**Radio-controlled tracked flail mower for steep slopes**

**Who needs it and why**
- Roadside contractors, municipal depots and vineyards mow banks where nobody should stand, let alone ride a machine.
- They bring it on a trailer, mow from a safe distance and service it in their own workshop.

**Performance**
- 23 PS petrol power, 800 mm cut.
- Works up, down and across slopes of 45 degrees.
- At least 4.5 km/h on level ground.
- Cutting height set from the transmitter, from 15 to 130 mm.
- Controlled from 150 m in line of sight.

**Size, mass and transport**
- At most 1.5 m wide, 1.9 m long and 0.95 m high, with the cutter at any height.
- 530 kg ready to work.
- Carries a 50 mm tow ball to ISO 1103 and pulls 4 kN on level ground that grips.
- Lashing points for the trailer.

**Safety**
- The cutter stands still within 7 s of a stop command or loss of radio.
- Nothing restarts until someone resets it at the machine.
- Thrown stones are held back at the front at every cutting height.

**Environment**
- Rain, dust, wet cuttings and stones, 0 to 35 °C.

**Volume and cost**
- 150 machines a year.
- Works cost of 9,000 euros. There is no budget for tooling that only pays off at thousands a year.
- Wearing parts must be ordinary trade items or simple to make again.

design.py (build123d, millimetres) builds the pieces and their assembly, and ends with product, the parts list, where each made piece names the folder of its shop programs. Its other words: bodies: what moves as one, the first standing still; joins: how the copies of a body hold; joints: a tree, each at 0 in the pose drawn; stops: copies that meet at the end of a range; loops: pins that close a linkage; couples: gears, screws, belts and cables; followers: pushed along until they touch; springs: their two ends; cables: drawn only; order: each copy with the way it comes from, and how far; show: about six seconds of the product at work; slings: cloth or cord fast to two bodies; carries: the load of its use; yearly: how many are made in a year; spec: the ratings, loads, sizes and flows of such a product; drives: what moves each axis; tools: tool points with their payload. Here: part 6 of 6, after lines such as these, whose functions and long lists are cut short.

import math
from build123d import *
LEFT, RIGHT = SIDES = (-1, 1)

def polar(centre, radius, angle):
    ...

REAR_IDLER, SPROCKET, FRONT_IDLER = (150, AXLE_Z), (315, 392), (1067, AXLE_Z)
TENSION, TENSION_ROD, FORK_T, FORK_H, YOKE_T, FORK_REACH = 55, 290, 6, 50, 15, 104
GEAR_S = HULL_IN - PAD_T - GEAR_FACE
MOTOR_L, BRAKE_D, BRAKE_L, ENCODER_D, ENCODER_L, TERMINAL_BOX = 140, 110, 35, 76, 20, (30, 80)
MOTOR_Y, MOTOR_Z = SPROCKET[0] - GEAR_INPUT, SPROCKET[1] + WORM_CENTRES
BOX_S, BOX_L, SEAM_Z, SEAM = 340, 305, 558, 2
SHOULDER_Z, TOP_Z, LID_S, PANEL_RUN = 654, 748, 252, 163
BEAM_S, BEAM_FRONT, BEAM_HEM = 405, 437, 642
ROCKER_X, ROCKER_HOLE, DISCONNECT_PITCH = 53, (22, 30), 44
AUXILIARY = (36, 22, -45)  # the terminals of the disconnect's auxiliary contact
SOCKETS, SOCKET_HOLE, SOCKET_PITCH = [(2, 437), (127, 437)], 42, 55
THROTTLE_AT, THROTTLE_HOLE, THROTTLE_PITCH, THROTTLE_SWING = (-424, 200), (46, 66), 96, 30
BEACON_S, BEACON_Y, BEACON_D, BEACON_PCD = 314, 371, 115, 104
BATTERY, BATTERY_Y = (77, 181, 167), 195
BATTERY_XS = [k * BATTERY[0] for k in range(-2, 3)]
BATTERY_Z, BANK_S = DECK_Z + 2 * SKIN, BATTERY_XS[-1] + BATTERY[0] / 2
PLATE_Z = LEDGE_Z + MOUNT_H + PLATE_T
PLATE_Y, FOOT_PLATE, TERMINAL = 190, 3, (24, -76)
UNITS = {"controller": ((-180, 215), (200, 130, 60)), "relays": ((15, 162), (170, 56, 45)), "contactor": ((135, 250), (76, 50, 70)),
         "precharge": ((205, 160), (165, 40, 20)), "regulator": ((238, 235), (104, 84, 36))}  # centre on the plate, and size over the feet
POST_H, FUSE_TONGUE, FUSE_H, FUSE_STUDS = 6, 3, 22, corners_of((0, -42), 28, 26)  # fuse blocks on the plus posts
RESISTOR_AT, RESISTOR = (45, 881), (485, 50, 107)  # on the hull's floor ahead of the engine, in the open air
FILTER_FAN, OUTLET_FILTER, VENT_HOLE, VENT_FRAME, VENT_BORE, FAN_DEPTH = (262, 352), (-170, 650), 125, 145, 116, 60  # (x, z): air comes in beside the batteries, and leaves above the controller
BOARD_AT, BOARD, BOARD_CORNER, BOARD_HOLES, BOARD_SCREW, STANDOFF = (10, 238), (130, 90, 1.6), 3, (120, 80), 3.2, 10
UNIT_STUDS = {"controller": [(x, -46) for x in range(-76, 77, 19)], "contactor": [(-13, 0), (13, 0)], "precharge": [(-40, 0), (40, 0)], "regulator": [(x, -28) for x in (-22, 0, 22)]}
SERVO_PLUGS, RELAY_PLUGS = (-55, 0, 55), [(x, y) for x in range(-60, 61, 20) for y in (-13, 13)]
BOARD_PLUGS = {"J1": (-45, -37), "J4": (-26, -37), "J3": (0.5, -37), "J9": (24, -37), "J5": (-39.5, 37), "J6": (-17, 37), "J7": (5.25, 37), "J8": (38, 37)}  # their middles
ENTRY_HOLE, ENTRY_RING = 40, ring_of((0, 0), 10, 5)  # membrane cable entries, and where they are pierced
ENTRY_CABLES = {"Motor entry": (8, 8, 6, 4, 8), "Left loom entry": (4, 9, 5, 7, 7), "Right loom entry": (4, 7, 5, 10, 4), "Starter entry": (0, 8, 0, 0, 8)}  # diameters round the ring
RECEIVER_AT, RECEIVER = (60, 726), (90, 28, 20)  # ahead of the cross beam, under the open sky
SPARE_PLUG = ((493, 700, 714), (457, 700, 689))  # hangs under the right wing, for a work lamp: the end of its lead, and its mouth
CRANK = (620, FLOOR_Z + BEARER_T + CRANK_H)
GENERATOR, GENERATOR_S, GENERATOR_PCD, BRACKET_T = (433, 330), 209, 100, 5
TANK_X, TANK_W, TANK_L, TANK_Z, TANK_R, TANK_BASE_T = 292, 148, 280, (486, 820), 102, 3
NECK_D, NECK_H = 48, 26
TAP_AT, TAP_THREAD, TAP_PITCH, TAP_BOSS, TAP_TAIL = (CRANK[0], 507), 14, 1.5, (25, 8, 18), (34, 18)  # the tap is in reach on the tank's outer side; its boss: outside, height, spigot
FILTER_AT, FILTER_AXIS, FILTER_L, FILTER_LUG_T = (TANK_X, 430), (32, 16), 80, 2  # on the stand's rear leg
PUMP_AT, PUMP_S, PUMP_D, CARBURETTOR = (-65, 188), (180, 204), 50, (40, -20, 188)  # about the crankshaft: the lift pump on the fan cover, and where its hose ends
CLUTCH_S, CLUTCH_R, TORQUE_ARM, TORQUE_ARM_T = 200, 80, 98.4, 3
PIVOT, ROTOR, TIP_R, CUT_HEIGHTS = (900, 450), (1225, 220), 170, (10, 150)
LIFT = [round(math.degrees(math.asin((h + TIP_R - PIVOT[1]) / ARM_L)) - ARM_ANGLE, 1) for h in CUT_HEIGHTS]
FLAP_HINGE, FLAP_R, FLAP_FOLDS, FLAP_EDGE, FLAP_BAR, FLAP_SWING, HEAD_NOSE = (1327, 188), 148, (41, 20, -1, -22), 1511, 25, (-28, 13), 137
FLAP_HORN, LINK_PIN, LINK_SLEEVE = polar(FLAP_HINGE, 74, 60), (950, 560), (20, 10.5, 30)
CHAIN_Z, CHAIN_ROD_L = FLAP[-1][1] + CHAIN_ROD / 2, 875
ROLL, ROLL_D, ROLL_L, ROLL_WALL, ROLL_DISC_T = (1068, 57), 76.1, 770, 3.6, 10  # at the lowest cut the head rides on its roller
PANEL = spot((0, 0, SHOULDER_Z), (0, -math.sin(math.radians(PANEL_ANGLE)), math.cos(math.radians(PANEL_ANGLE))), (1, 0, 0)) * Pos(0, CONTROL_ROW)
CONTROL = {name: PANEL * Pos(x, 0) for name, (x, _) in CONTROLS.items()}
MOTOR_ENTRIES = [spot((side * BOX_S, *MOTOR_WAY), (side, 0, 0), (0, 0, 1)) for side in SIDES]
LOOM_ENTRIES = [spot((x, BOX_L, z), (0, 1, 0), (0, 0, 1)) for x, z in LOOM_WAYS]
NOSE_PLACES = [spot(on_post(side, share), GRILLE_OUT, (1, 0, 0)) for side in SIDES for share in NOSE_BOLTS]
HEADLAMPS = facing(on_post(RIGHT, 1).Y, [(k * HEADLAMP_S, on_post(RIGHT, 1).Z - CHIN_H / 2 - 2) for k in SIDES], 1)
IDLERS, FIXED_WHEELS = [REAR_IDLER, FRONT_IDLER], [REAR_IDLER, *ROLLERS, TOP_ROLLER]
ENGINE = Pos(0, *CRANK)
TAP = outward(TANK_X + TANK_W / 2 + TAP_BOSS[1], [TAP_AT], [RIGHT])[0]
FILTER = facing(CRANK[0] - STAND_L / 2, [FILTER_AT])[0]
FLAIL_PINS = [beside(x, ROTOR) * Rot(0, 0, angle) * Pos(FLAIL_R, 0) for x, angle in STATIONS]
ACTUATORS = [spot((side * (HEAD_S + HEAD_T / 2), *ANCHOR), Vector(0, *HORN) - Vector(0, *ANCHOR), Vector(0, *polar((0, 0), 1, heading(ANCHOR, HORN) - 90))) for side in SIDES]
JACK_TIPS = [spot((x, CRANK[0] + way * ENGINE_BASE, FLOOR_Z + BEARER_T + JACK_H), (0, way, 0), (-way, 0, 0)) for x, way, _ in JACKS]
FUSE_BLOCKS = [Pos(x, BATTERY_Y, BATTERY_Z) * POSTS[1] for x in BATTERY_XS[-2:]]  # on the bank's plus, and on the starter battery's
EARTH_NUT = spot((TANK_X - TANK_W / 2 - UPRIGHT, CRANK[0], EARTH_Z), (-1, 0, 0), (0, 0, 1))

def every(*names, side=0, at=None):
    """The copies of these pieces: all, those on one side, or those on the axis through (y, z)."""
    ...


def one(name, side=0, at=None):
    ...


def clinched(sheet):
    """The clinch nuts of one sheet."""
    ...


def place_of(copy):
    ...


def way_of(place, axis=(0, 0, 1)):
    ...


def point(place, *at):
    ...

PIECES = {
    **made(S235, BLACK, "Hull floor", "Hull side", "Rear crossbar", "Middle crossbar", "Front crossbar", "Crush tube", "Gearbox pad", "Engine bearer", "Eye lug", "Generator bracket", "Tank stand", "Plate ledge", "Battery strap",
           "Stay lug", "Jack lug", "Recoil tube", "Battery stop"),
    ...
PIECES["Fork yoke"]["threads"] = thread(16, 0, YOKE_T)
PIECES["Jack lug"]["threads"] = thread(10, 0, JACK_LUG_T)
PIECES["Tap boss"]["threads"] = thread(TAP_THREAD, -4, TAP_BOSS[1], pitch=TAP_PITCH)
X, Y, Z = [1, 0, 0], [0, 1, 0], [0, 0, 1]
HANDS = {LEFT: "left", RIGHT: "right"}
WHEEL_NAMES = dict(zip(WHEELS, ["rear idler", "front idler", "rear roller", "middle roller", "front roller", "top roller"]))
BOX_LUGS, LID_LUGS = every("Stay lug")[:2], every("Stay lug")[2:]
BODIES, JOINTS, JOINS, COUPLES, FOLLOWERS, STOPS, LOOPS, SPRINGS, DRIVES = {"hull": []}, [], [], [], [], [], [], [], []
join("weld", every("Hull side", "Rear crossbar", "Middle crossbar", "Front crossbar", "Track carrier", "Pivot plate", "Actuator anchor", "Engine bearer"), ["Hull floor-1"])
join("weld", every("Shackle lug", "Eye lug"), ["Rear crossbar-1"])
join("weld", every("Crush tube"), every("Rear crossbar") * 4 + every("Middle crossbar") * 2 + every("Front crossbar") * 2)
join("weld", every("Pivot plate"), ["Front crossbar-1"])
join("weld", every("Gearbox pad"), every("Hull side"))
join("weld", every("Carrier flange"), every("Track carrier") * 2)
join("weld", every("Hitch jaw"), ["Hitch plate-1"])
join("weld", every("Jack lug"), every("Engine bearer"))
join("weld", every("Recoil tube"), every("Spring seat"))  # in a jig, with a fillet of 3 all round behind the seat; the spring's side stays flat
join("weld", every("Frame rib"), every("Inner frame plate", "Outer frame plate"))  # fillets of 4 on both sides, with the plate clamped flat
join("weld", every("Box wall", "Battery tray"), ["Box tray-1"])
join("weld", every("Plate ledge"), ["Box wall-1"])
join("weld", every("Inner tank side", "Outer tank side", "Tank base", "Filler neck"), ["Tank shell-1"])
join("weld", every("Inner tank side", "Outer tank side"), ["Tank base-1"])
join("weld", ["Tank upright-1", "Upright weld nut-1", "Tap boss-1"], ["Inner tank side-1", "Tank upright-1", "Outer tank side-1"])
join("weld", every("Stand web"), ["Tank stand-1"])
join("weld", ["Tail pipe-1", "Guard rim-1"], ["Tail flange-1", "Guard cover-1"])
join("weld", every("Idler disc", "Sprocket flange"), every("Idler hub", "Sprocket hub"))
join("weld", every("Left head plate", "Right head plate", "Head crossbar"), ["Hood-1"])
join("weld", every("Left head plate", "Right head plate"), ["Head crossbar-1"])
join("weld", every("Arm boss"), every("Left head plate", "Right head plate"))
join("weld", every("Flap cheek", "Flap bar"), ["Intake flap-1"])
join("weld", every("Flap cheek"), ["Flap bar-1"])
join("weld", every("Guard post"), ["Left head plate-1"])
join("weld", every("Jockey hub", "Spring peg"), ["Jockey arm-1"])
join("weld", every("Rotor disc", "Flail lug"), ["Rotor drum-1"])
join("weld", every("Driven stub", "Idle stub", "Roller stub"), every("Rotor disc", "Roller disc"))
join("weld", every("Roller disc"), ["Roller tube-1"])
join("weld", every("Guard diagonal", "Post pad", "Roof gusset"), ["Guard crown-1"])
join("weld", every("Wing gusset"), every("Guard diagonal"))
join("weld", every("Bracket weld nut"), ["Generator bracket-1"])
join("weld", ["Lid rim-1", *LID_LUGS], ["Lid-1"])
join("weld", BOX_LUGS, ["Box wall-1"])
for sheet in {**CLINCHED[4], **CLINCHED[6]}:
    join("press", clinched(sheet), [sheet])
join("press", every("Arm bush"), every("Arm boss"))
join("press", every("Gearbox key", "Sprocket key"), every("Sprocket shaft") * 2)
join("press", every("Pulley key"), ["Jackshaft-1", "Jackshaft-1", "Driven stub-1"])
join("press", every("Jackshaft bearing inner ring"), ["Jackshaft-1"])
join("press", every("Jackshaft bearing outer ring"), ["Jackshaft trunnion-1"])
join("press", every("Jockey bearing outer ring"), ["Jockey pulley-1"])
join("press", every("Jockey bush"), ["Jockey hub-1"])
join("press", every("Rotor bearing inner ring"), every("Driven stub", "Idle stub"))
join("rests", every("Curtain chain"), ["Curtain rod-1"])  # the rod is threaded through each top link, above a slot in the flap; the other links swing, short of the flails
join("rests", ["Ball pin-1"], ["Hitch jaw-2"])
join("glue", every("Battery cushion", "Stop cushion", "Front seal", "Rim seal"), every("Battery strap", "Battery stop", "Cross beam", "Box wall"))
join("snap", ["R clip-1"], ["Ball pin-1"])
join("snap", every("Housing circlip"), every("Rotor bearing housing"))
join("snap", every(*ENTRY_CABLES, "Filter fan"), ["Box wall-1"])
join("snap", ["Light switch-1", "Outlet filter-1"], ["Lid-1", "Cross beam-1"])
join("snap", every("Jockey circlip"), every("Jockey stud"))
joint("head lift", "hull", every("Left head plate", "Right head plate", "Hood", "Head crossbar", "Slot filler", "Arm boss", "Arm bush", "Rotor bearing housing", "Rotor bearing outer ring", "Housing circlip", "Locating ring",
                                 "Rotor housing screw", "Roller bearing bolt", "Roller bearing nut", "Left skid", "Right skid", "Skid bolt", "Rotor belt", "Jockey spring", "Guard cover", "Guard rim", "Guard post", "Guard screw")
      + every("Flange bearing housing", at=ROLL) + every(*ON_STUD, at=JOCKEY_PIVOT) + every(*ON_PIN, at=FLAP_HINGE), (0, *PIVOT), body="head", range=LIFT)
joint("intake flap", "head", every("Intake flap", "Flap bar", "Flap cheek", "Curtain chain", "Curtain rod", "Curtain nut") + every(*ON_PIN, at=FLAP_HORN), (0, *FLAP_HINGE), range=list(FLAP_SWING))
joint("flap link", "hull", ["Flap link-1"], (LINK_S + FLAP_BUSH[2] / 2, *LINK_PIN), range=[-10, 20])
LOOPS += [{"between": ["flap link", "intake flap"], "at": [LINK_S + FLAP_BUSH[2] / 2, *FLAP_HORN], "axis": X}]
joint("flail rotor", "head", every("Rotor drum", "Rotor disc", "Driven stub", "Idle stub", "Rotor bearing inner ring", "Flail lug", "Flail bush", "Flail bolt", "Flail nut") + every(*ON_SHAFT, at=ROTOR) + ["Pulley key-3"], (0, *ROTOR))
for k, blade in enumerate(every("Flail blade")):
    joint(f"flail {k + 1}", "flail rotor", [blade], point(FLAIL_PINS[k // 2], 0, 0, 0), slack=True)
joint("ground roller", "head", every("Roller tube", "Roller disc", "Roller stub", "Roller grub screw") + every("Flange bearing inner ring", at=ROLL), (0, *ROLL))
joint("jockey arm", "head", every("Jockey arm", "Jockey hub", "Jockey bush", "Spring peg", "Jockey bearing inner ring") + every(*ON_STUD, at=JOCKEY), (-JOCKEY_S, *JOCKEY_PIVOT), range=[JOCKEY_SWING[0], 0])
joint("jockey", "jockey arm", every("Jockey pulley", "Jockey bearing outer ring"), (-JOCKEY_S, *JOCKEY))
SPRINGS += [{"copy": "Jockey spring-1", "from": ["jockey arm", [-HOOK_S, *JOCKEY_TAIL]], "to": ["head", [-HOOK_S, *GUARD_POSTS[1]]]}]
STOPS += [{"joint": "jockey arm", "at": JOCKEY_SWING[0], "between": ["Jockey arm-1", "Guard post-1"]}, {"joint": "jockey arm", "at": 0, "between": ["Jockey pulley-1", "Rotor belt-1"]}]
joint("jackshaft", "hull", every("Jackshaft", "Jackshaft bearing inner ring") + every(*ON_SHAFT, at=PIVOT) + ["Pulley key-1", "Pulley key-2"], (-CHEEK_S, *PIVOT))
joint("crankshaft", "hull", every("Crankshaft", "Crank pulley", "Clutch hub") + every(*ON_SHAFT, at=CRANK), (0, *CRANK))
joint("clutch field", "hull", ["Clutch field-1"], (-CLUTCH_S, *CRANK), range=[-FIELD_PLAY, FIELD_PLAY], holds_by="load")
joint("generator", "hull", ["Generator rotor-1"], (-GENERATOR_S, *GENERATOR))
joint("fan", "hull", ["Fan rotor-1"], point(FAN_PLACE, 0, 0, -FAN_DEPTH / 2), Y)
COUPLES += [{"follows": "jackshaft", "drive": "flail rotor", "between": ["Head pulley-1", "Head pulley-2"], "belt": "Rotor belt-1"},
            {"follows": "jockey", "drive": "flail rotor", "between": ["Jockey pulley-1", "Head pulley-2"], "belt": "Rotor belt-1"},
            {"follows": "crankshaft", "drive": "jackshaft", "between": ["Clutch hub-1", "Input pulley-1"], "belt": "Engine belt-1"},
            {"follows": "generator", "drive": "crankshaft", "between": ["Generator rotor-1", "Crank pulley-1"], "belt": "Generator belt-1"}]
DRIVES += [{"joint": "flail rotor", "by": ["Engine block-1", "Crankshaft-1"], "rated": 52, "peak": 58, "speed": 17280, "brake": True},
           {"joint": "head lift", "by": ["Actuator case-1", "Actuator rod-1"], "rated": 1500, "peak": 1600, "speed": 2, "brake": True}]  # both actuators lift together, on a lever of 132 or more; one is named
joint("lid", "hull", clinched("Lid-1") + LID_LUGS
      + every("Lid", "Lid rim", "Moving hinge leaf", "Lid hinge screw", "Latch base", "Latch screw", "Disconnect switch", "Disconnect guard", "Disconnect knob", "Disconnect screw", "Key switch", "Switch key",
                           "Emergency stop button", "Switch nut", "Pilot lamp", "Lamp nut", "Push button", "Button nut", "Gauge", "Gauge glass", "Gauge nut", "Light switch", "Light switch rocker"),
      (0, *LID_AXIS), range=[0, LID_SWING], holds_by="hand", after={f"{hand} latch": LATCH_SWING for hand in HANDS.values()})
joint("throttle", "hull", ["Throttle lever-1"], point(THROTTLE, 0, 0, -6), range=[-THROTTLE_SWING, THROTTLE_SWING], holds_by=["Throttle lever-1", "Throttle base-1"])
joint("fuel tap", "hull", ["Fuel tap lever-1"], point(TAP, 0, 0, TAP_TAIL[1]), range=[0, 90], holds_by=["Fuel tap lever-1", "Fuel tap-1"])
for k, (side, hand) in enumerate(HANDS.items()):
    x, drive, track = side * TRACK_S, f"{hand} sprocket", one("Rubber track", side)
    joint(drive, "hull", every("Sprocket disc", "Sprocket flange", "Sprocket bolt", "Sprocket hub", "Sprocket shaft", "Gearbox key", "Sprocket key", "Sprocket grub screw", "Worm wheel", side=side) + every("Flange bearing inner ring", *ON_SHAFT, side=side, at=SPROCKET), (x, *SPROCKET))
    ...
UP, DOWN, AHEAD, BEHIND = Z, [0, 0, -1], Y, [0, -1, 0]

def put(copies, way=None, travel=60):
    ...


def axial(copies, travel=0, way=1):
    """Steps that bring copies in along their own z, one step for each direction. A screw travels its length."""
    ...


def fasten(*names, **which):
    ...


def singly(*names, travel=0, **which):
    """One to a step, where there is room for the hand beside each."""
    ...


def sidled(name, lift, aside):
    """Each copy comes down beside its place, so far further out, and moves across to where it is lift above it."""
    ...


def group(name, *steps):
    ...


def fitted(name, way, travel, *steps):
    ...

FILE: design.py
def with_nuts(sheet):
    return put([sheet]) + axial(clinched(sheet), 8)


def bearings(name, travel, way=1, **which):
    return [step for pair in zip(every(f"{name} bearing inner ring", **which), every(f"{name} bearing outer ring", **which)) for step in put(list(pair), way_of(place_of(pair[0]), (0, 0, way)), travel)]


def wound(*names, **which):
    # Belts and tracks are endless, and are levered over their wheels while these are slack
    return [{"put": [copy], "in_place": "wound"} for copy in every(*names, **which)]


def out(side):
    return [side, 0, 0]


def wheel(side, at):
    axle_, (first, *disc) = every("Wheel axle", "Fork axle", side=side, at=at), every("Road roller", "Idler hub", "Idler disc", side=side, at=at)
    return put([first]) + (put(disc, X, 70) if disc else []) + put(axle_, X, 130) + bearings("Wheel", 30, side=side, at=at) + axial(every("Axle sleeve", "Fork sleeve", side=side, at=at), 15)


def hull_steps():
    return sum([put(["Hull floor-1"]), put(every("Rear crossbar", "Middle crossbar", "Front crossbar", "Actuator anchor", "Engine bearer"), UP), put(every("Jack lug"), UP), axial(every("Crush tube"), 45),
                put(every("Pivot plate"), UP), put(every("Track carrier"), DOWN),
                *[put([one("Hull side", side)], out(side)) for side in SIDES], axial(every("Hull weld nut"), 8), axial(every("Gearbox pad"), 30, -1), axial(every("Carrier flange"), 30), put(every("Shackle lug", "Eye lug"), BEHIND),
                fitted("hitch", BEHIND, 40, put(["Hitch plate-1"]), put(every("Hitch jaw"), BEHIND)), fasten("Hitch bolt", "Hitch nut")], [])


def gear_motor_steps(side):
    return (fitted(f"{HANDS[side]} gear motor", out(-side), 40, put(every("Gearbox case", "Worm wheel", "Worm", side=side)),
                   put(every("Motor stator", "Motor rotor", "Motor brake", "Motor encoder", side=side), BEHIND), axial(every("Motor screw", side=side), 27)) + fasten("Gearbox bolt", side=side))


def head_steps():
    stubs, flails = every("Driven stub", "Idle stub"), []
    rotor = put(["Rotor drum-1"])
    for k, side in enumerate(SIDES):
        rotor += fitted(f"{HANDS[side]} rotor end", out(side), 70, put([stubs[k]]), put([one("Rotor disc", side)], out(-side), 40))
    for k, at in enumerate(FLAIL_PINS):
        pair = lambda name: every(name)[2 * k:2 * k + 2]
        rotor += put(pair("Flail lug"), way_of(at, X), 30)
        flails += fitted(f"flail pair {k + 1}", way_of(at, X), 50, put([f"Flail bush-{k + 1}"]), put(pair("Flail blade")[:1], X, 12), put(pair("Flail blade")[1:], out(LEFT), 12))
        flails += axial([f"Flail bolt-{k + 1}"]) + axial([f"Flail nut-{k + 1}"])
    roller, ends = put(["Roller tube-1"]), []
    for side in SIDES:
        roller += fitted(f"{HANDS[side]} roller end", out(side), 30, put([one("Roller stub", side)]), put([one("Roller disc", side)], out(-side), 30))
        rings = [put([ring], X, 45) for ring in every("Locating ring", side=side)]
        ends += fitted(f"{HANDS[side]} rotor bearing", out(side), 90, put([one("Rotor bearing housing", side)]), *rings[:1], bearings("Rotor", 45, -1, side=side), *rings[1:], put([one("Housing circlip", side)], out(-side), 20))
        ends += put(every("Flange bearing housing", "Flange bearing inner ring", side=side, at=ROLL), out(side)) + put([f"{HANDS[side].title()} skid-1"], out(side))
    jockey = fitted("jockey arm", out(LEFT), 60, put(["Jockey arm-1"]), put(every("Jockey hub", "Spring peg"), out(LEFT), 10), axial(every("Jockey bush"), 15),
                    fitted("jockey", out(LEFT), 30, put(["Jockey pulley-1"]), bearings("Jockey", 20), put(["Jockey stud-2"], X, 60), put(["Jockey circlip-2"], out(LEFT), 10)), axial(["Jockey screw-2"]))
    flap = fitted("intake flap", AHEAD, 200, put(["Intake flap-1"]), put(["Flap bar-1"], AHEAD), put(["Flap cheek-1"], out(LEFT)), put(["Flap cheek-2"], X),
                  put(every("Curtain chain"), DOWN, 30), put(["Curtain rod-1"], X, CHAIN_ROD_L + 10), fasten("Curtain nut"))
    return sum([put(["Hood-1"]), put(["Head crossbar-1"], AHEAD), put(["Left head plate-1"], out(LEFT)), put(["Right head plate-1"], X), axial(every("Arm boss"), 30), axial(every("Guard post"), 20),
                axial(every("Arm bush"), 35, -1), fitted("rotor", DOWN, 420, rotor, flails), put(every("Slot filler"), DOWN, 150), fitted("roller", DOWN, 100, roller), ends, fasten("Rotor housing screw", "Roller bearing bolt", "Skid bolt"),
                singly("Roller bearing nut", travel=15), singly("Roller grub screw", travel=8),
                put(["Pulley key-3"], AHEAD, 12), put(["Head pulley-2"], out(LEFT), 50), axial(every("End washer", at=ROTOR)), fasten("End bolt", at=ROTOR),
                put(["Jockey stud-1"], out(LEFT), 20), axial(["Jockey screw-1"]), jockey, put(["Jockey circlip-1"], out(LEFT), 10), flap, axial(every("Flap bush", at=FLAP_HINGE), 15), fasten("Flap bolt", at=FLAP_HINGE)], [])


def lift_steps():
    steps = [fitted("head", AHEAD, 200, head_steps()), put(["Plain trunnion-1"], out(LEFT)),
             fitted("jackshaft", X, 105, put(["Jackshaft trunnion-1"]), put(["Jackshaft-1"], X, 170), bearings("Jackshaft", 60), put(["Pulley key-1", "Pulley key-2"], AHEAD, 12)), singly("Trunnion bolt", travel=100),
             put(["Input pulley-1"], X, 50), put(["Head pulley-1"], out(LEFT), 50), axial(every("End washer", at=PIVOT)), fasten("End bolt", at=PIVOT), wound("Rotor belt"),
             put(["Jockey spring-1"], out(LEFT), 55)]
    steps += [put(["Flap link-1"], X), axial(every("Flap bush")[2:], 15), put(["Link sleeve-1"], UP, 30), fasten("Flap bolt", at=FLAP_HORN), fasten("Link bolt")]
    steps += [put(every("Actuator case", "Actuator rod", side=side), way_of(ACTUATORS[0], (-1, 0, 0)), 60) for side in SIDES]
    return sum(steps + [singly("Actuator bolt", travel=85), singly("Actuator nut"), fitted("belt guard", out(LEFT), 70, put(["Guard cover-1"]), put(["Guard rim-1"], X)), fasten("Guard screw")], [])


def engine_steps():
    engine = fitted("engine", UP, 300, put(every("Engine block", "Fan cover", "Air cleaner", "Fuel pump", "Crankshaft", "Silencer")), put(["Crank pulley-1"], out(LEFT), 120),
                    put(every("Clutch hub", "Clutch field"), out(LEFT), 120), axial(every("End washer", at=CRANK)), fasten("End bolt", at=CRANK),
                    put(["Heat shield-1"], UP), fasten("Shield screw"), fitted("tail pipe", AHEAD, 30, put(["Tail flange-1"]), put(["Tail pipe-1"], AHEAD)), fasten("Tail screw"))
    tank = fitted("tank", UP, 60, put(["Tank shell-1"]), put(["Inner tank side-1"], out(LEFT)), put(["Outer tank side-1"], X), put(["Tank base-1"], DOWN), put(["Filler neck-1"], UP), put(["Tap boss-1"], X),
                  put(["Tank upright-1"], out(LEFT)), axial(["Upright weld nut-1"], 8), fasten("Earth screw"), put(every("Fuel tap", "Fuel tap lever"), X, 90))
    jacks = [fitted(f"jack screw {k}", way_of(JACK_TIPS[k - 1]), 45, put([f"Jack screw-{k}"]), axial([f"Jack nut-{k}"], 50, -1)) for k in (1, 2)]
    pin = [{"put": [copy], "path": [[-62, 0, 0], [0, 0, 170], [-330, 0, 0]]} for copy in every("Torque sleeve", "Torque bolt")]
    return sum([*jacks, put(["Dump resistor-1"], UP, 400), fasten("Resistor bolt", "Resistor nut"),
                fitted("generator", UP, 100, put(every("Generator", "Generator rotor")), fitted("generator bracket", X, 110, put(["Generator bracket-1"]), axial(every("Bracket weld nut"), 8)), fasten("Generator bolt")), fasten("Bracket bolt"),
                fitted("drive guard front", UP, 330, with_nuts("Drive guard front-1")), engine, fasten("Engine bolt"),
                wound("Generator belt"), pin, wound("Engine belt"),  # the generator's belt goes over the clutch while its arm is still free
                fitted("drive guard side", UP, 560, with_nuts("Drive guard side-1")), fasten("Drive guard foot screw"), put(["Drive guard lid-1"], AHEAD, 630), fasten("Drive guard lid screw"),
                fitted("tank on its stand", UP, 400, put(["Tank stand-1"]), put(every("Stand web"), DOWN, 260), tank, fasten("Tank bolt"), singly("Tank nut"), put(["Fuel filter-1"], BEHIND), fasten("Filter bolt", "Filter nut")),
                fasten("Stand bolt", "Stand nut"), put(["Fuel cap-1"], UP, 20)], [])


def track_steps(side):
    hand, mine = HANDS[side], lambda *names: every(*names, side=side)
    seat = group(f"{hand} spring seat", put(mine("Spring seat")), put(mine("Recoil tube"), AHEAD)) + [{"put": [f"@{hand} spring seat"], "path": [[0, 0, 30], [side * 130, 0, 0]]}]  # over the front roller's rim
    fork = fitted(f"{hand} fork", AHEAD, 160, put(mine("Fork yoke")), put(mine("Fork arm"), AHEAD), put(mine("Tension rod"), BEHIND, 20), put(mine("Jam nut"), BEHIND, TENSION_ROD),
                  *[put(mine(name), BEHIND, 200) for name in ("Tension nut", "Spring washer")], fitted(f"{hand} front idler", AHEAD, 130, wheel(side, FRONT_IDLER)))
    wheels = [fitted(f"{hand} {WHEEL_NAMES[at]}", out(side), 40, wheel(side, at)) for at in FIXED_WHEELS]
    inner_rib, outer_rib = (put([rib], way_of(place_of(rib), X), 30) for rib in mine("Frame rib"))
    inner, outer = (axial([slider], 10) + axial([bolt]) for slider, bolt in zip(mine("Fork slider"), mine("Fork bolt")))
    return sum([fitted(f"{hand} track frame", out(side), 60, put(mine("Inner frame plate")), inner_rib, put(mine("Frame spacer"), out(side)), *wheels, fasten("Inner axle bolt", side=side)), fasten("Frame bolt", side=side),
                seat, fasten("Inner seat bolt", side=side), put(mine("Track spring"), AHEAD, 160), fork, inner,
                fitted(f"{hand} sprocket shaft", out(side), 180, put(mine("Sprocket shaft")), put(mine("Gearbox key", "Sprocket key"), AHEAD, 12)),
                axial(every("End washer", side=side, at=SPROCKET)), fasten("End bolt", side=side, at=SPROCKET),
                fitted(f"{hand} sprocket", out(side), 100, put(mine("Sprocket hub")), put(mine("Sprocket flange"), out(side)), put(mine("Sprocket disc"), out(side)), fasten("Sprocket bolt", side=side)), wound("Rubber track", side=side),
                fitted(f"{hand} outer frame", out(side), 80, put(mine("Outer frame plate")), outer_rib, put(every("Flange bearing housing", "Flange bearing inner ring", side=side, at=SPROCKET), out(-side)),
                       fasten("Sprocket bearing bolt", "Sprocket bearing nut", side=side)), fasten("Outer axle bolt", "Outer seat bolt", side=side), outer, singly("Sprocket grub screw", travel=8, side=side)], [])


def box_steps():
    units = every("Servo controller", "Relay box", "Contactor", "Precharge resistor", "Charge regulator")
    stops = [group(f"{hand} battery stop", put([one("Battery stop", side)]), put([one("Stop cushion", side)], out(-side), 10)) + [{"put": [f"@{hand} battery stop"], "path": [[side * 8, 0, 0], [0, 0, 300]]}]
             for side, hand in HANDS.items()]
    return sum([fitted("control box", UP, 60, with_nuts("Box tray-1"), put(["Battery tray-1"], UP), fitted("box wall", UP, 300, put(["Box wall-1"]), put(every("Plate ledge") + BOX_LUGS, BEHIND, 300)), axial(every(*ENTRY_CABLES), 15),
                       axial(every("Charging socket", "Starter battery socket"), 40), fasten("Socket screw"), put(every("Rubber mount"), UP, 30), sidled("Ledge nut", -24, -80)),
                fasten("Box bolt", "Box nut"), put(every("Filter fan", "Fan rotor"), AHEAD, FAN_DEPTH + 5), singly("Battery", travel=300), *stops,
                fitted("battery strap", UP, 300, put(["Battery strap-1"]), put(["Battery cushion-1"], DOWN)), fasten("Strap bolt", "Strap nut"),
                fitted("electrical plate", UP, 100, put(["Electrical plate-1"]), put(units, UP), fasten("Unit screw"), put(every("Standoff"), UP, 10), put(["Control board-1"], UP), fasten("Board screw")), fasten("Plate nut"),
                put(every("Bank fuse block", "Starter fuse block"), UP, 120), fasten("Terminal screw"), put(["Rim seal-1"], UP, 20)], [])


def body_steps():
    normal, steps = way_of(PANEL), []
    for side, hand in HANDS.items():
        throttle = put(every("Throttle base", "Throttle lever"), UP) + fasten("Throttle screw") if side == LEFT else []
        steps += fitted(f"{hand} motor housing", BEHIND, 320, with_nuts(f"{hand.title()} motor housing-1"), throttle)
        steps += [{"put": [f"{hand.title()} side panel-1"], "path": [[0, 0, 10], [side * 220, 0, 0]]}]
    beacons = [put(every("Beacon base", "Beacon lens", "Beacon cap", side=side), UP) for side in SIDES]
    guard = put(["Guard crown-1"]) + put(every("Post pad"), AHEAD) + put(every("Left nose post", "Right nose post"), AHEAD) + put(every("Nose roof", "Roof gusset"), UP) + put(["Post foot-1"], DOWN)
    for side, hand in HANDS.items():
        guard += put([one("Guard diagonal", side)], out(side)) + put([one("Wing gusset", side)], DOWN) + sum((put([f"{hand.title()} guard {part}-1"], BEHIND) for part in ("wing", "rail", "foot")), [])
    lamps = [put(every("Headlamp", "Headlamp lens", side=side), AHEAD) for side in SIDES]
    lid = fitted("lid", UP, 120, with_nuts("Lid-1"), put(["Lid rim-1"], AHEAD), *[put([lug], way_of(place_of(lug), X), 20) for lug in LID_LUGS],
                 axial(["Disconnect switch-1"], 50, -1), put(["Disconnect guard-1"], normal), fasten("Disconnect screw"), put(["Disconnect knob-1"], normal),
                 put(every("Key switch", "Switch key"), normal), put(every("Emergency stop button", "Pilot lamp", "Push button"), normal), put(every("Light switch", "Light switch rocker"), normal),
                 *[put([f"Gauge-{k}", f"Gauge glass-{k}"], normal) for k in (1, 2)], *[axial(every(nut), 55) for nut in ("Lamp nut", "Button nut", "Switch nut", "Gauge nut")])
    hinges = [put([f"Fixed hinge leaf-{k}", f"Moving hinge leaf-{k}"], BEHIND) for k in (1, 2, 3)]
    latches = [[{"put": every("Latch base", "Latch lever", "Latch bail", side=side), "path": [[0, 3, 0], [0, 0, 30]]}] for side in SIDES]
    return sum([steps, fasten("Housing screw", "Panel screw"),
                fitted("upper body", UP, 600, with_nuts("Cross beam-1"), put(["Front seal-1"], BEHIND), axial(["Outlet filter-1"], 25), *beacons, fasten("Beacon screw"),
                       put(["Radio receiver-1"], AHEAD), fasten("Receiver screw"), put(every("Latch catch"), UP), fasten("Catch screw"),
                       fitted("guard frame", UP, 560, guard), fasten("Foot bolt"), singly("Foot nut", travel=40),
                       fitted("nose", way_of(NOSE_PLACES[0]), 80, with_nuts("Nose grille-1"), *lamps, fasten("Headlamp screw")), fasten("Nose bolt"), singly("Nose nut", travel=40)),
                fasten("Beam screw"), [{"put": [bolt], "path": [[0, 0, 130], [0, -80, 0], [0, 0, 520]]} for bolt in every("Post bolt")], fasten("Post nut"),
                lid, *hinges, fasten("Box hinge screw", "Lid hinge screw"), [{"put": [stay], "in_place": "threaded"} for stay in every("Lid stay")], *latches, fasten("Latch screw"),
                put(["Ball pin-1"], UP, 110), put(["R clip-1"], out(LEFT)), put(["Eye bolt-1"], UP, 20), fasten("Eye nut"), put(every("Shackle bow"), BEHIND), axial(every("Shackle pin"), 45), put(["Spare plug-1"], X, 100)], [])


ORDER = hull_steps() + gear_motor_steps(LEFT) + gear_motor_steps(RIGHT) + lift_steps() + engine_steps() + track_steps(LEFT) + track_steps(RIGHT) + box_steps() + body_steps()

# Cables
# 48 V rail: four 20 Ah batteries in series, 260 A peak, charged by the generator (56 V, 45 A) through the regulator. Every lead leaves the plus post through its own fuse:
#   150 A, disconnect switch, contactor, servo controller, bank minus: 25 mm2. 60 A, regulator: 10 mm2. 15 A, charging socket: 2.5 mm2. 2 A, bank voltage and precharge: 0.75 mm2.
#   Precharge: 33 ohm, the ninth relay, and a lead with an in-line fuse to the contactor's far stud; 1.5 A at most. The board closes the contactor once the controller holds 87% of the bank's voltage.
#   Each track motor: a 90 A channel (130 A peak) and three leads of 16 mm2. Downhill the controller's chopper feeds the dump resistor, 1.5 ohm, 37 A, on two cores of 6 mm2 with its thermal switch.
#   Each encoder and each spring brake: the controller's plug on that side, and a cable of its own. The brakes close when the controller has no power.
# 12 V rail: the fifth battery, charged by the engine's 20 A coil. On its plus post: 150 A, starter, 16 mm2; 15 A, charging socket; 30 A, relay box and its fuses, then the key switch.
#   The two rails' minus sides are joined once, from the controller to the relay box. The tank has an earth lead to the engine.
#   Relays, pulled by the control board (J3): starter solenoid and ignition (engine loom), raise and lower (both actuators, 8 A each), blade clutch 4.5 A, headlamps 3 A, beacons 1.7 A.
#   The key runs the filter fan, 0.6 A, and pulls the eighth relay, which passes the bank voltage on.
#   Actuator potentiometers, oil pressure switch and the voltages of bank and controller come back through the relay box to J8. Start and pair buttons, light switch, pilot lamp and gauges hang on the panel loom (J7).
# 5 V rail: the board's regulator, 0.5 A, for its controller and tilt sensor, the receiver (J5) and the potentiometers. J6 commands and enables the servo controller.
# Stop loop (J4): the disconnect's auxiliary contact, stop button, watchdog relay and self-holding relay in series. Opening any of them drops the contactor (J9), which cuts the track drives and sets the brakes,
#   and the relays for precharge, engine, clutch and lift, since the loop feeds their coils: the flails are braked, the lift stands, and the ignition relay's resting contact earths the magneto.
#   Pulling out a knob starts nothing, nor does the radio's return: only the reset button closes the loop again, through the contactor's mirror contact, so that a welded contactor bars the restart.
# No two plugs of the board are alike: JST XH of 3 (J5), 4 (J4), 5 (J6), 7 (J8), 8 (J3) and 9 ways (J7), and JST VH of 4 (J9).
# Lugs, the plugs on the cables, cable ties and the fuel hose's clips are left undrawn

def cable(d, finish, *corners, hull=None, on="lid"):
    """Through the corners, bent at a little over three diameters. Corners from number hull onward are on the other body."""
    points, bend, through = [Vector(p) for p in corners], 3.2 * d, []
    ways = [(b - a).normalized() for a, b in zip(points, points[1:])]
    for k, p in enumerate(points):
        u, v = ways[max(k - 1, 0)], ways[min(k, len(ways) - 1)]
        back = bend * math.tan(math.radians(u.get_angle(v)) / 2)
        for at, way in [(p - u * back, u), (p + v * back, v)] if back > 0.01 else [(p, u)]:
            through.append([on if hull and k >= hull else "hull", [round(c, 1) for c in at], [round(c, 3) + 0.0 for c in way]])
    return {"d": d, "finish": finish, "through": through}


def on_unit(name, x, y, up=14):
    """The top of a stud (up 14) or plug (up 10) of a unit."""
    (cx, cy), (_, _, high) = UNITS[name]
    return Vector(cx + x, cy + y, PLATE_Z + high + up)


def lifted(p, z):
    return Vector(p.X, p.Y, z)


def arch(d, finish, a, b, z):
    return cable(d, finish, a, lifted(a, z), lifted(b, z), b)


def behind(name, depth, dx=0):
    return (CONTROL[name] * Pos(dx, 0, -depth)).position


def to_lid(d, finish, start, over, lane, name, depth):
    """Up from a plug, along the hinge line where it twists as the lid opens, and into the back of a control."""
    x = CONTROL[name].position.X
    return cable(d, finish, start, lifted(start, over), (x + 250, lane, SEAM_Z), (x + 190, lane, SEAM_Z), (x + 70, lane, SEAM_Z + 36), (x + 45, lane, SEAM_Z + 36), behind(name, depth + 34), behind(name, depth), hull=4)


def pierced(entry, k, *reaches):
    """Points on the way through hole k of a cable entry, so far outside its wall."""
    return [(entry * Pos(*ENTRY_RING[k], reach)).position for reach in reaches]


def ahead(side, k, start, over, reach, *corners, **more):
    """Up from a plug, and out through hole k of the left or right loom entry."""
    way = pierced(LOOM_ENTRIES[SIDES.index(side)], k, -85, -35, reach)
    return cable(ENTRY_CABLES[f"{HANDS[side].title()} loom entry"][k], SHEATH, start, lifted(start, over), lifted(way[0], over), *way[1:], *corners, **more)


def on_lid(d, a, b, depth):
    """From the back of one control to the back of another; each is a place and its depth."""
    link = cable(d, SHEATH, *[(at * Pos(dx, 0, -z)).position for at, dx, z in ((a[0], 2, a[1]), (a[0], 2, depth), (b[0], -2, depth), (b[0], -2, b[1]))])
    return {**link, "through": [["lid", *entry[1:]] for entry in link["through"]]}


LIVE, SHEATH, PHASES = "red rubber", "black rubber", ("yellow rubber", "green rubber", "blue rubber")
POLE_Y, POLE_Z = BATTERY_Y + TERMINAL[1], BATTERY_Z + BATTERY[2] + POST_H + 4
MINUS, PLUS = ([Vector(x + side * TERMINAL[0], POLE_Y, POLE_Z) for x in BATTERY_XS] for side in SIDES)
STUDS = {name: [on_unit(name, *at) for at in places] for name, places in UNIT_STUDS.items()}
RELAY = [on_unit("relays", *at, 10) for at in RELAY_PLUGS]
SERVO = [Vector(UNITS["controller"][0][0] + x, UNITS["controller"][0][1] - UNITS["controller"][1][1] / 2 - 10, PLATE_Z + 17) for x in SERVO_PLUGS]
JACK = {name: Vector(BOARD_AT[0] + x, BOARD_AT[1] + y, PLATE_Z + STANDOFF + 8) for name, (x, y) in BOARD_PLUGS.items()}
BREAKER = [(CONTROL["disconnect"] * Pos(4, side * 22, -81)).position for side in SIDES]
BANK_FUSES, STARTER_FUSES = ([(at * Pos(*stud, FUSE_H + 12)).position for stud in FUSE_STUDS[k:]] for k, at in enumerate(FUSE_BLOCKS))  # 15, 2, 150 and 60 A; 30, 15 and 150 A
(BANK_SOCKET_X, SOCKET_Z), (STARTER_SOCKET_X, _) = SOCKETS
GENERATOR_BOX, EARTH_LUG = Vector(-GENERATOR_S - 124, GENERATOR[0], GENERATOR[1] + 74), (EARTH_NUT * Pos(0, 0, 14)).position

CABLES = [
    *[cable(9, SHEATH, PLUS[k], MINUS[k + 1]) for k in range(3)],
    cable(9, LIVE, BANK_FUSES[2], lifted(BANK_FUSES[2], SEAM_Z), (60, 38, SEAM_Z), (-70, 38, 590), (-120, 38, 590), BREAKER[0] + (45, 0, 0), BREAKER[0], hull=3),
    cable(9, LIVE, STUDS["contactor"][0], lifted(STUDS["contactor"][0], 615), (122, 62, 580), (60, 62, 570), (-70, 62, 606), (-105, 62, 606), BREAKER[1] + (45, 0, 0), BREAKER[1], hull=4),
    arch(9, LIVE, STUDS["contactor"][1], STUDS["controller"][8], 635),
    cable(9, SHEATH, MINUS[0], (MINUS[0].X, 40, POLE_Z), (-257, 40, 592), lifted(STUDS["controller"][0], 592), STUDS["controller"][0]),
    arch(6, LIVE, STUDS["regulator"][1], BANK_FUSES[3], 565), arch(6, SHEATH, STUDS["regulator"][2], STUDS["controller"][0], 655), arch(3, LIVE, BANK_FUSES[1], RELAY[12], 556),
    ahead(RIGHT, 3, STUDS["regulator"][0], 595, 58, (GENERATOR_BOX.X, 363, 460), lifted(GENERATOR_BOX, 460), GENERATOR_BOX),
    ahead(LEFT, 1, STUDS["controller"][7], 620, 40, (-172, 345, 380), (-172, 345, 236), (-172, 780, 236), (-150, 820, 250), (-150, RESISTOR_AT[1] - RESISTOR[1] / 2, 250)),
    cable(4, SHEATH, (BANK_SOCKET_X - 6, 32, SOCKET_Z), (BANK_SOCKET_X - 6, 62, SOCKET_Z), MINUS[0] + (12, -30, -2), MINUS[0] - (0, 0, 2)),
    cable(4, SHEATH, (STARTER_SOCKET_X + 6, 32, SOCKET_Z), (STARTER_SOCKET_X + 6, 70, SOCKET_Z), MINUS[4] + (4, -22, -2), MINUS[4] - (0, 0, 2)),
    *[cable(4, LIVE, (x, 32, SOCKET_Z), (x, 45, SOCKET_Z), (x, 45, 505), lifted(stud, 505), stud) for x, stud in ((BANK_SOCKET_X + 6, BANK_FUSES[0]), (STARTER_SOCKET_X - 6, STARTER_FUSES[1]))],
    cable(8, LIVE, STARTER_FUSES[2] - (0, 0, 7.5), STARTER_FUSES[2] + (0, 22, -7.5), *pierced(LOOM_ENTRIES[2], 1, -150, 55), (50, 380, 340), (50, CRANK[0] - 186, CRANK[1] - 40)),
    cable(8, SHEATH, MINUS[4], *pierced(LOOM_ENTRIES[2], 4, -140, 35), (50, 400, 395), (50, CRANK[0] - 112, 395)),
    arch(5, LIVE, STARTER_FUSES[0], RELAY[10], 582), cable(5, SHEATH, MINUS[4] - (0, 0, 1.5), (140, 98, 475), (140, 98, 602), lifted(RELAY[8], 602), RELAY[8]), arch(5, SHEATH, STUDS["controller"][0], RELAY[6], 645),
    cable(3, SHEATH, RELAY[13], lifted(RELAY[13], 555), (216, 96, 555), (216, 96, 400), (216, BOX_L - FAN_DEPTH, 400)),  # filter fan
    arch(5, SHEATH, RELAY[0], JACK["J1"], 560), arch(6, SHEATH, RELAY[4], JACK["J3"], 566), arch(5, SHEATH, RELAY[11], JACK["J8"], 560),
    cable(4, SHEATH, JACK["J9"], lifted(JACK["J9"], 516), (85, 215, 516), (85, 250, 516), (110, 250, 516)),  # contactor's coil and mirror contact
    arch(3, LIVE, BANK_FUSES[1], STUDS["precharge"][0], 548), arch(3, LIVE, STUDS["precharge"][1], RELAY[12], 574), arch(3, LIVE, RELAY[12], STUDS["contactor"][1], 585),
    cable(5, SHEATH, JACK["J6"], lifted(JACK["J6"], 522), (-75, 215, 505), (-75, 110, SERVO[1].Z), (SERVO[1].X, 110, SERVO[1].Z), SERVO[1]),
    to_lid(6, SHEATH, RELAY[2], 575, 26, "key", 45), to_lid(5, SHEATH, JACK["J4"], 580, 50, "stop", 50), to_lid(6, SHEATH, JACK["J7"], 625, 78, "lamp", 24),
    on_lid(3, (CONTROL["disconnect"] * Pos(*AUXILIARY[:2]), -AUXILIARY[2]), (CONTROL["stop"], 50), 68), on_lid(3, (CONTROL["stop"], 50), (CONTROL["reset"], 32), 78),
    cable(4, SHEATH, JACK["J5"], lifted(JACK["J5"], 545), (0, 245, 540), *pierced(LOOM_ENTRIES[1], 4, -55, 25), (RECEIVER_AT[0], 335, 640), (RECEIVER_AT[0], BEAM_FRONT + 10, 680),
          (RECEIVER_AT[0], BEAM_FRONT + 10, RECEIVER_AT[1] - RECEIVER[1] / 2)),
    ahead(LEFT, 3, RELAY[1], 566, 30, (-140, 400, 400), (-140, CRANK[0] - 112, 400)),  # engine loom
    ahead(LEFT, 2, RELAY[5], 562, 70, (-150, 385, 490), *[(-CLUTCH_S - 15, *polar(CRANK, r, 135)) for r in (150, CLUTCH_R)]),  # blade clutch
    ahead(RIGHT, 2, RELAY[9], 562, 25, (208, 347, 500), (208, 347, 236), (208, 800, 236), (208, 800, 390), (62, 930, 410), HEADLAMPS[1].position - (-2, 50, 0), HEADLAMPS[1].position + (2, 0, 0)),
    cable(4, SHEATH, *[HEADLAMPS[k].position - (3 * k, back, 0) for k, back in ((0, 0), (0, 25), (1, 25), (1, 0))]),
    cable(4, SHEATH, (BEACON_S + 2, BEACON_Y, TOP_Z + 4), (BEACON_S + 2, BEACON_Y, 720), (385, 400, 625), (400, 460, 625), (400, 480, 712), (405, 660, 739), (450, 724, 712), (498, 730, 734),
          Vector(SPARE_PLUG[0]) * 1.6 - Vector(SPARE_PLUG[1]) * 0.6, SPARE_PLUG[0]),  # on from the right beacon, tied under the rail
    cable(4, PHASES[1], EARTH_LUG, EARTH_LUG - (30, 0, 0), (150, 470, 670), (50, 455, 640), (50, 455, 545), (14, 455, 545)),  # tank earth
]
CHAIN_OF_CONTROLS = [(CONTROL["lamp"], 24), (CONTROL["start"], 32), (PANEL * Pos(ROCKER_X, 0), 22), (CONTROL["volts"], 46), (CONTROL["hours"], 46), (CONTROL["pair"], 32)]
CABLES += [on_lid(3, a, b, 62) for a, b in zip(CHAIN_OF_CONTROLS, CHAIN_OF_CONTROLS[1:])]
for k, (side, entry) in enumerate(zip(SIDES, MOTOR_ENTRIES)):
    x, plug, tail = side * GEAR_S, SERVO[2 * k], ACTUATORS[k] * Pos(-72, 0, 47)
    past_fuses = lambda p, start: [(start, p.Y + 46, p.Z), (235, p.Y + 46, p.Z)] * (side == RIGHT)  # the right motor's cables cross the box ahead of the fuse blocks
    for j, (finish, hole) in enumerate(zip(PHASES, (1, 0, 4))):
        stud, dx, way = STUDS["controller"][1 + 3 * k + j], 12 * (1 - j), pierced(entry, hole, -40, 15)
        inside = [(stud.X + 35, way[0].Y + 46, 592), *past_fuses(way[0], stud.X + 130), way[0]] if side == RIGHT else [(stud.X, way[0].Y, 592), (-295, way[0].Y, way[0].Z)]
        CABLES += [cable(8, finish, stud, lifted(stud, 592), *inside, way[1], (x + dx, way[0].Y, MOTOR_Z + 75), (x + dx, MOTOR_Y - TERMINAL_BOX[1], MOTOR_Z + 75))]
    for d, hole, dx, reach, y, r, angle in ((6, 2, 4, 24, MOTOR_Y - MOTOR_L - BRAKE_L - ENCODER_L / 2, ENCODER_D / 2, 45), (4, 3, -5, 16, MOTOR_Y - MOTOR_L - BRAKE_L + 7, BRAKE_D / 2, 32)):
        way, (inward, up) = pierced(entry, hole, -40, reach), polar((0, 0), r, angle)
        CABLES += [cable(d, SHEATH, plug + (dx, 0, 0), plug + (dx, -24, 0), *past_fuses(way[0], plug.X + 50), *way, (way[1].X, y, MOTOR_Z + (GEAR_S - BOX_S - reach) * up / inward), (x - side * inward, y, MOTOR_Z + up))]
    CABLES += [ahead(side, (4, 1)[k], RELAY[3 + 4 * k], 584, 42, (side * 400, 347, 560), (side * 412, 470, 500), (tail * Pos(-45, 0, 0)).position, tail.position, hull=7, on=f"{HANDS[side]} actuator swing"),
               ahead(side, 0, RELAY[3 + 4 * k], 606, 30, (side * 120, 347, 690), (side * BEACON_S, BEACON_Y, 700), (side * BEACON_S, BEACON_Y, TOP_Z + 4))]
# Petrol hose 7.5 x 12 to ISO 19013: from the tap to the filter, on to the engine's lift pump, and through the fan cover to the carburettor. It keeps to the cool side, 60 or more from the cylinders.
TAP_END, PUMP_END = (TAP * Pos(-TAP_TAIL[0], 0, TAP_TAIL[1])).position, (ENGINE * Pos(PUMP_S[1] - 10, PUMP_AT[0] - PUMP_D / 2 - 18, PUMP_AT[1])).position
FILTER_OUT, FILTER_IN = ((FILTER * Pos(side * FILTER_L / 2, *FILTER_AXIS)).position for side in SIDES)
CABLES += [cable(12, SHEATH, TAP_END, TAP_END - (0, 45, 0), (TAP_END.X, FILTER_IN.Y, FILTER_IN.Z), FILTER_IN),
           cable(12, SHEATH, FILTER_OUT, (PUMP_END.X, FILTER_OUT.Y, FILTER_OUT.Z), (PUMP_END.X, FILTER_OUT.Y, PUMP_END.Z), PUMP_END),
           cable(12, SHEATH, (ENGINE * Pos(PUMP_S[0], *PUMP_AT)).position, (ENGINE * Pos(CARBURETTOR)).position),
           cable(5, SHEATH, (THROTTLE_AT[0], THROTTLE_AT[1] + 32, 630), (THROTTLE_AT[0], 400, 625), (-165, 400, 660), (-165, CRANK[0], 660), (-165, CRANK[0], 595),
                 (-95, CRANK[0], 595))]  # throttle cable, behind the heat shield

TRAVEL = lambda left, right: {"left sprocket": -left, "right sprocket": -right}

product = {
    "name": "Remote-controlled tracked slope mower with flail head",
    "yearly": 150,
    "pieces": PIECES,
    "bodies": BODIES,
    "joins": JOINS,
    "joints": JOINTS,
    "stops": STOPS,
    "loops": LOOPS,
    "couples": COUPLES,
    "followers": FOLLOWERS,
    "springs": SPRINGS,
    "slings": [[stay, "hull", "lid"] for stay in every("Lid stay")],
    "drives": DRIVES,
    "cables": CABLES,
    "order": ORDER,
    "show": [{"move": {"head lift": LIFT[1], "flail rotor": -360}, "seconds": 1.5},
             {"move": {"head lift": LIFT[0] + 1, "flail rotor": -1080, **TRAVEL(120, 120)}, "seconds": 1.5},
             {"move": {"flail rotor": -3240, **TRAVEL(600, 600)}, "seconds": 2.5, "steady": True},
             {"move": {"head lift": 0, "flail rotor": -3960, **TRAVEL(720, 480)}, "seconds": 1}],
    "tools": [{"on": "Rotor drum-1", "at": [0, ROTOR[0], ROTOR[1] - TIP_R], "payload_kg": 0}],  # the flails' tips; the head carries nothing
    "carries": [{"on": ["Ball pin-1"], "newtons": 4000, "way": BEHIND}],
    # The watts are those of the two track motors. The engine's heat is that of its crankcase; its cylinder heads reach 200
    "spec": {"size": [1360, 1640, 850], "grams": 530000, "volts": 48, "watts": 3600, "hot": {"Engine block-1": 120, "Silencer-1": 400},
             "flows": [{"of": "petrol", "bar": 0.03, "in": [TANK_X, CRANK[0], TANK_Z[1] + NECK_H - 4], "out": point(TAP, 3 - TAP_TAIL[0], 0, TAP_TAIL[1]), "open": {"fuel tap": 0}, "shut": {"fuel tap": 90}, "bore": 4}]},
}
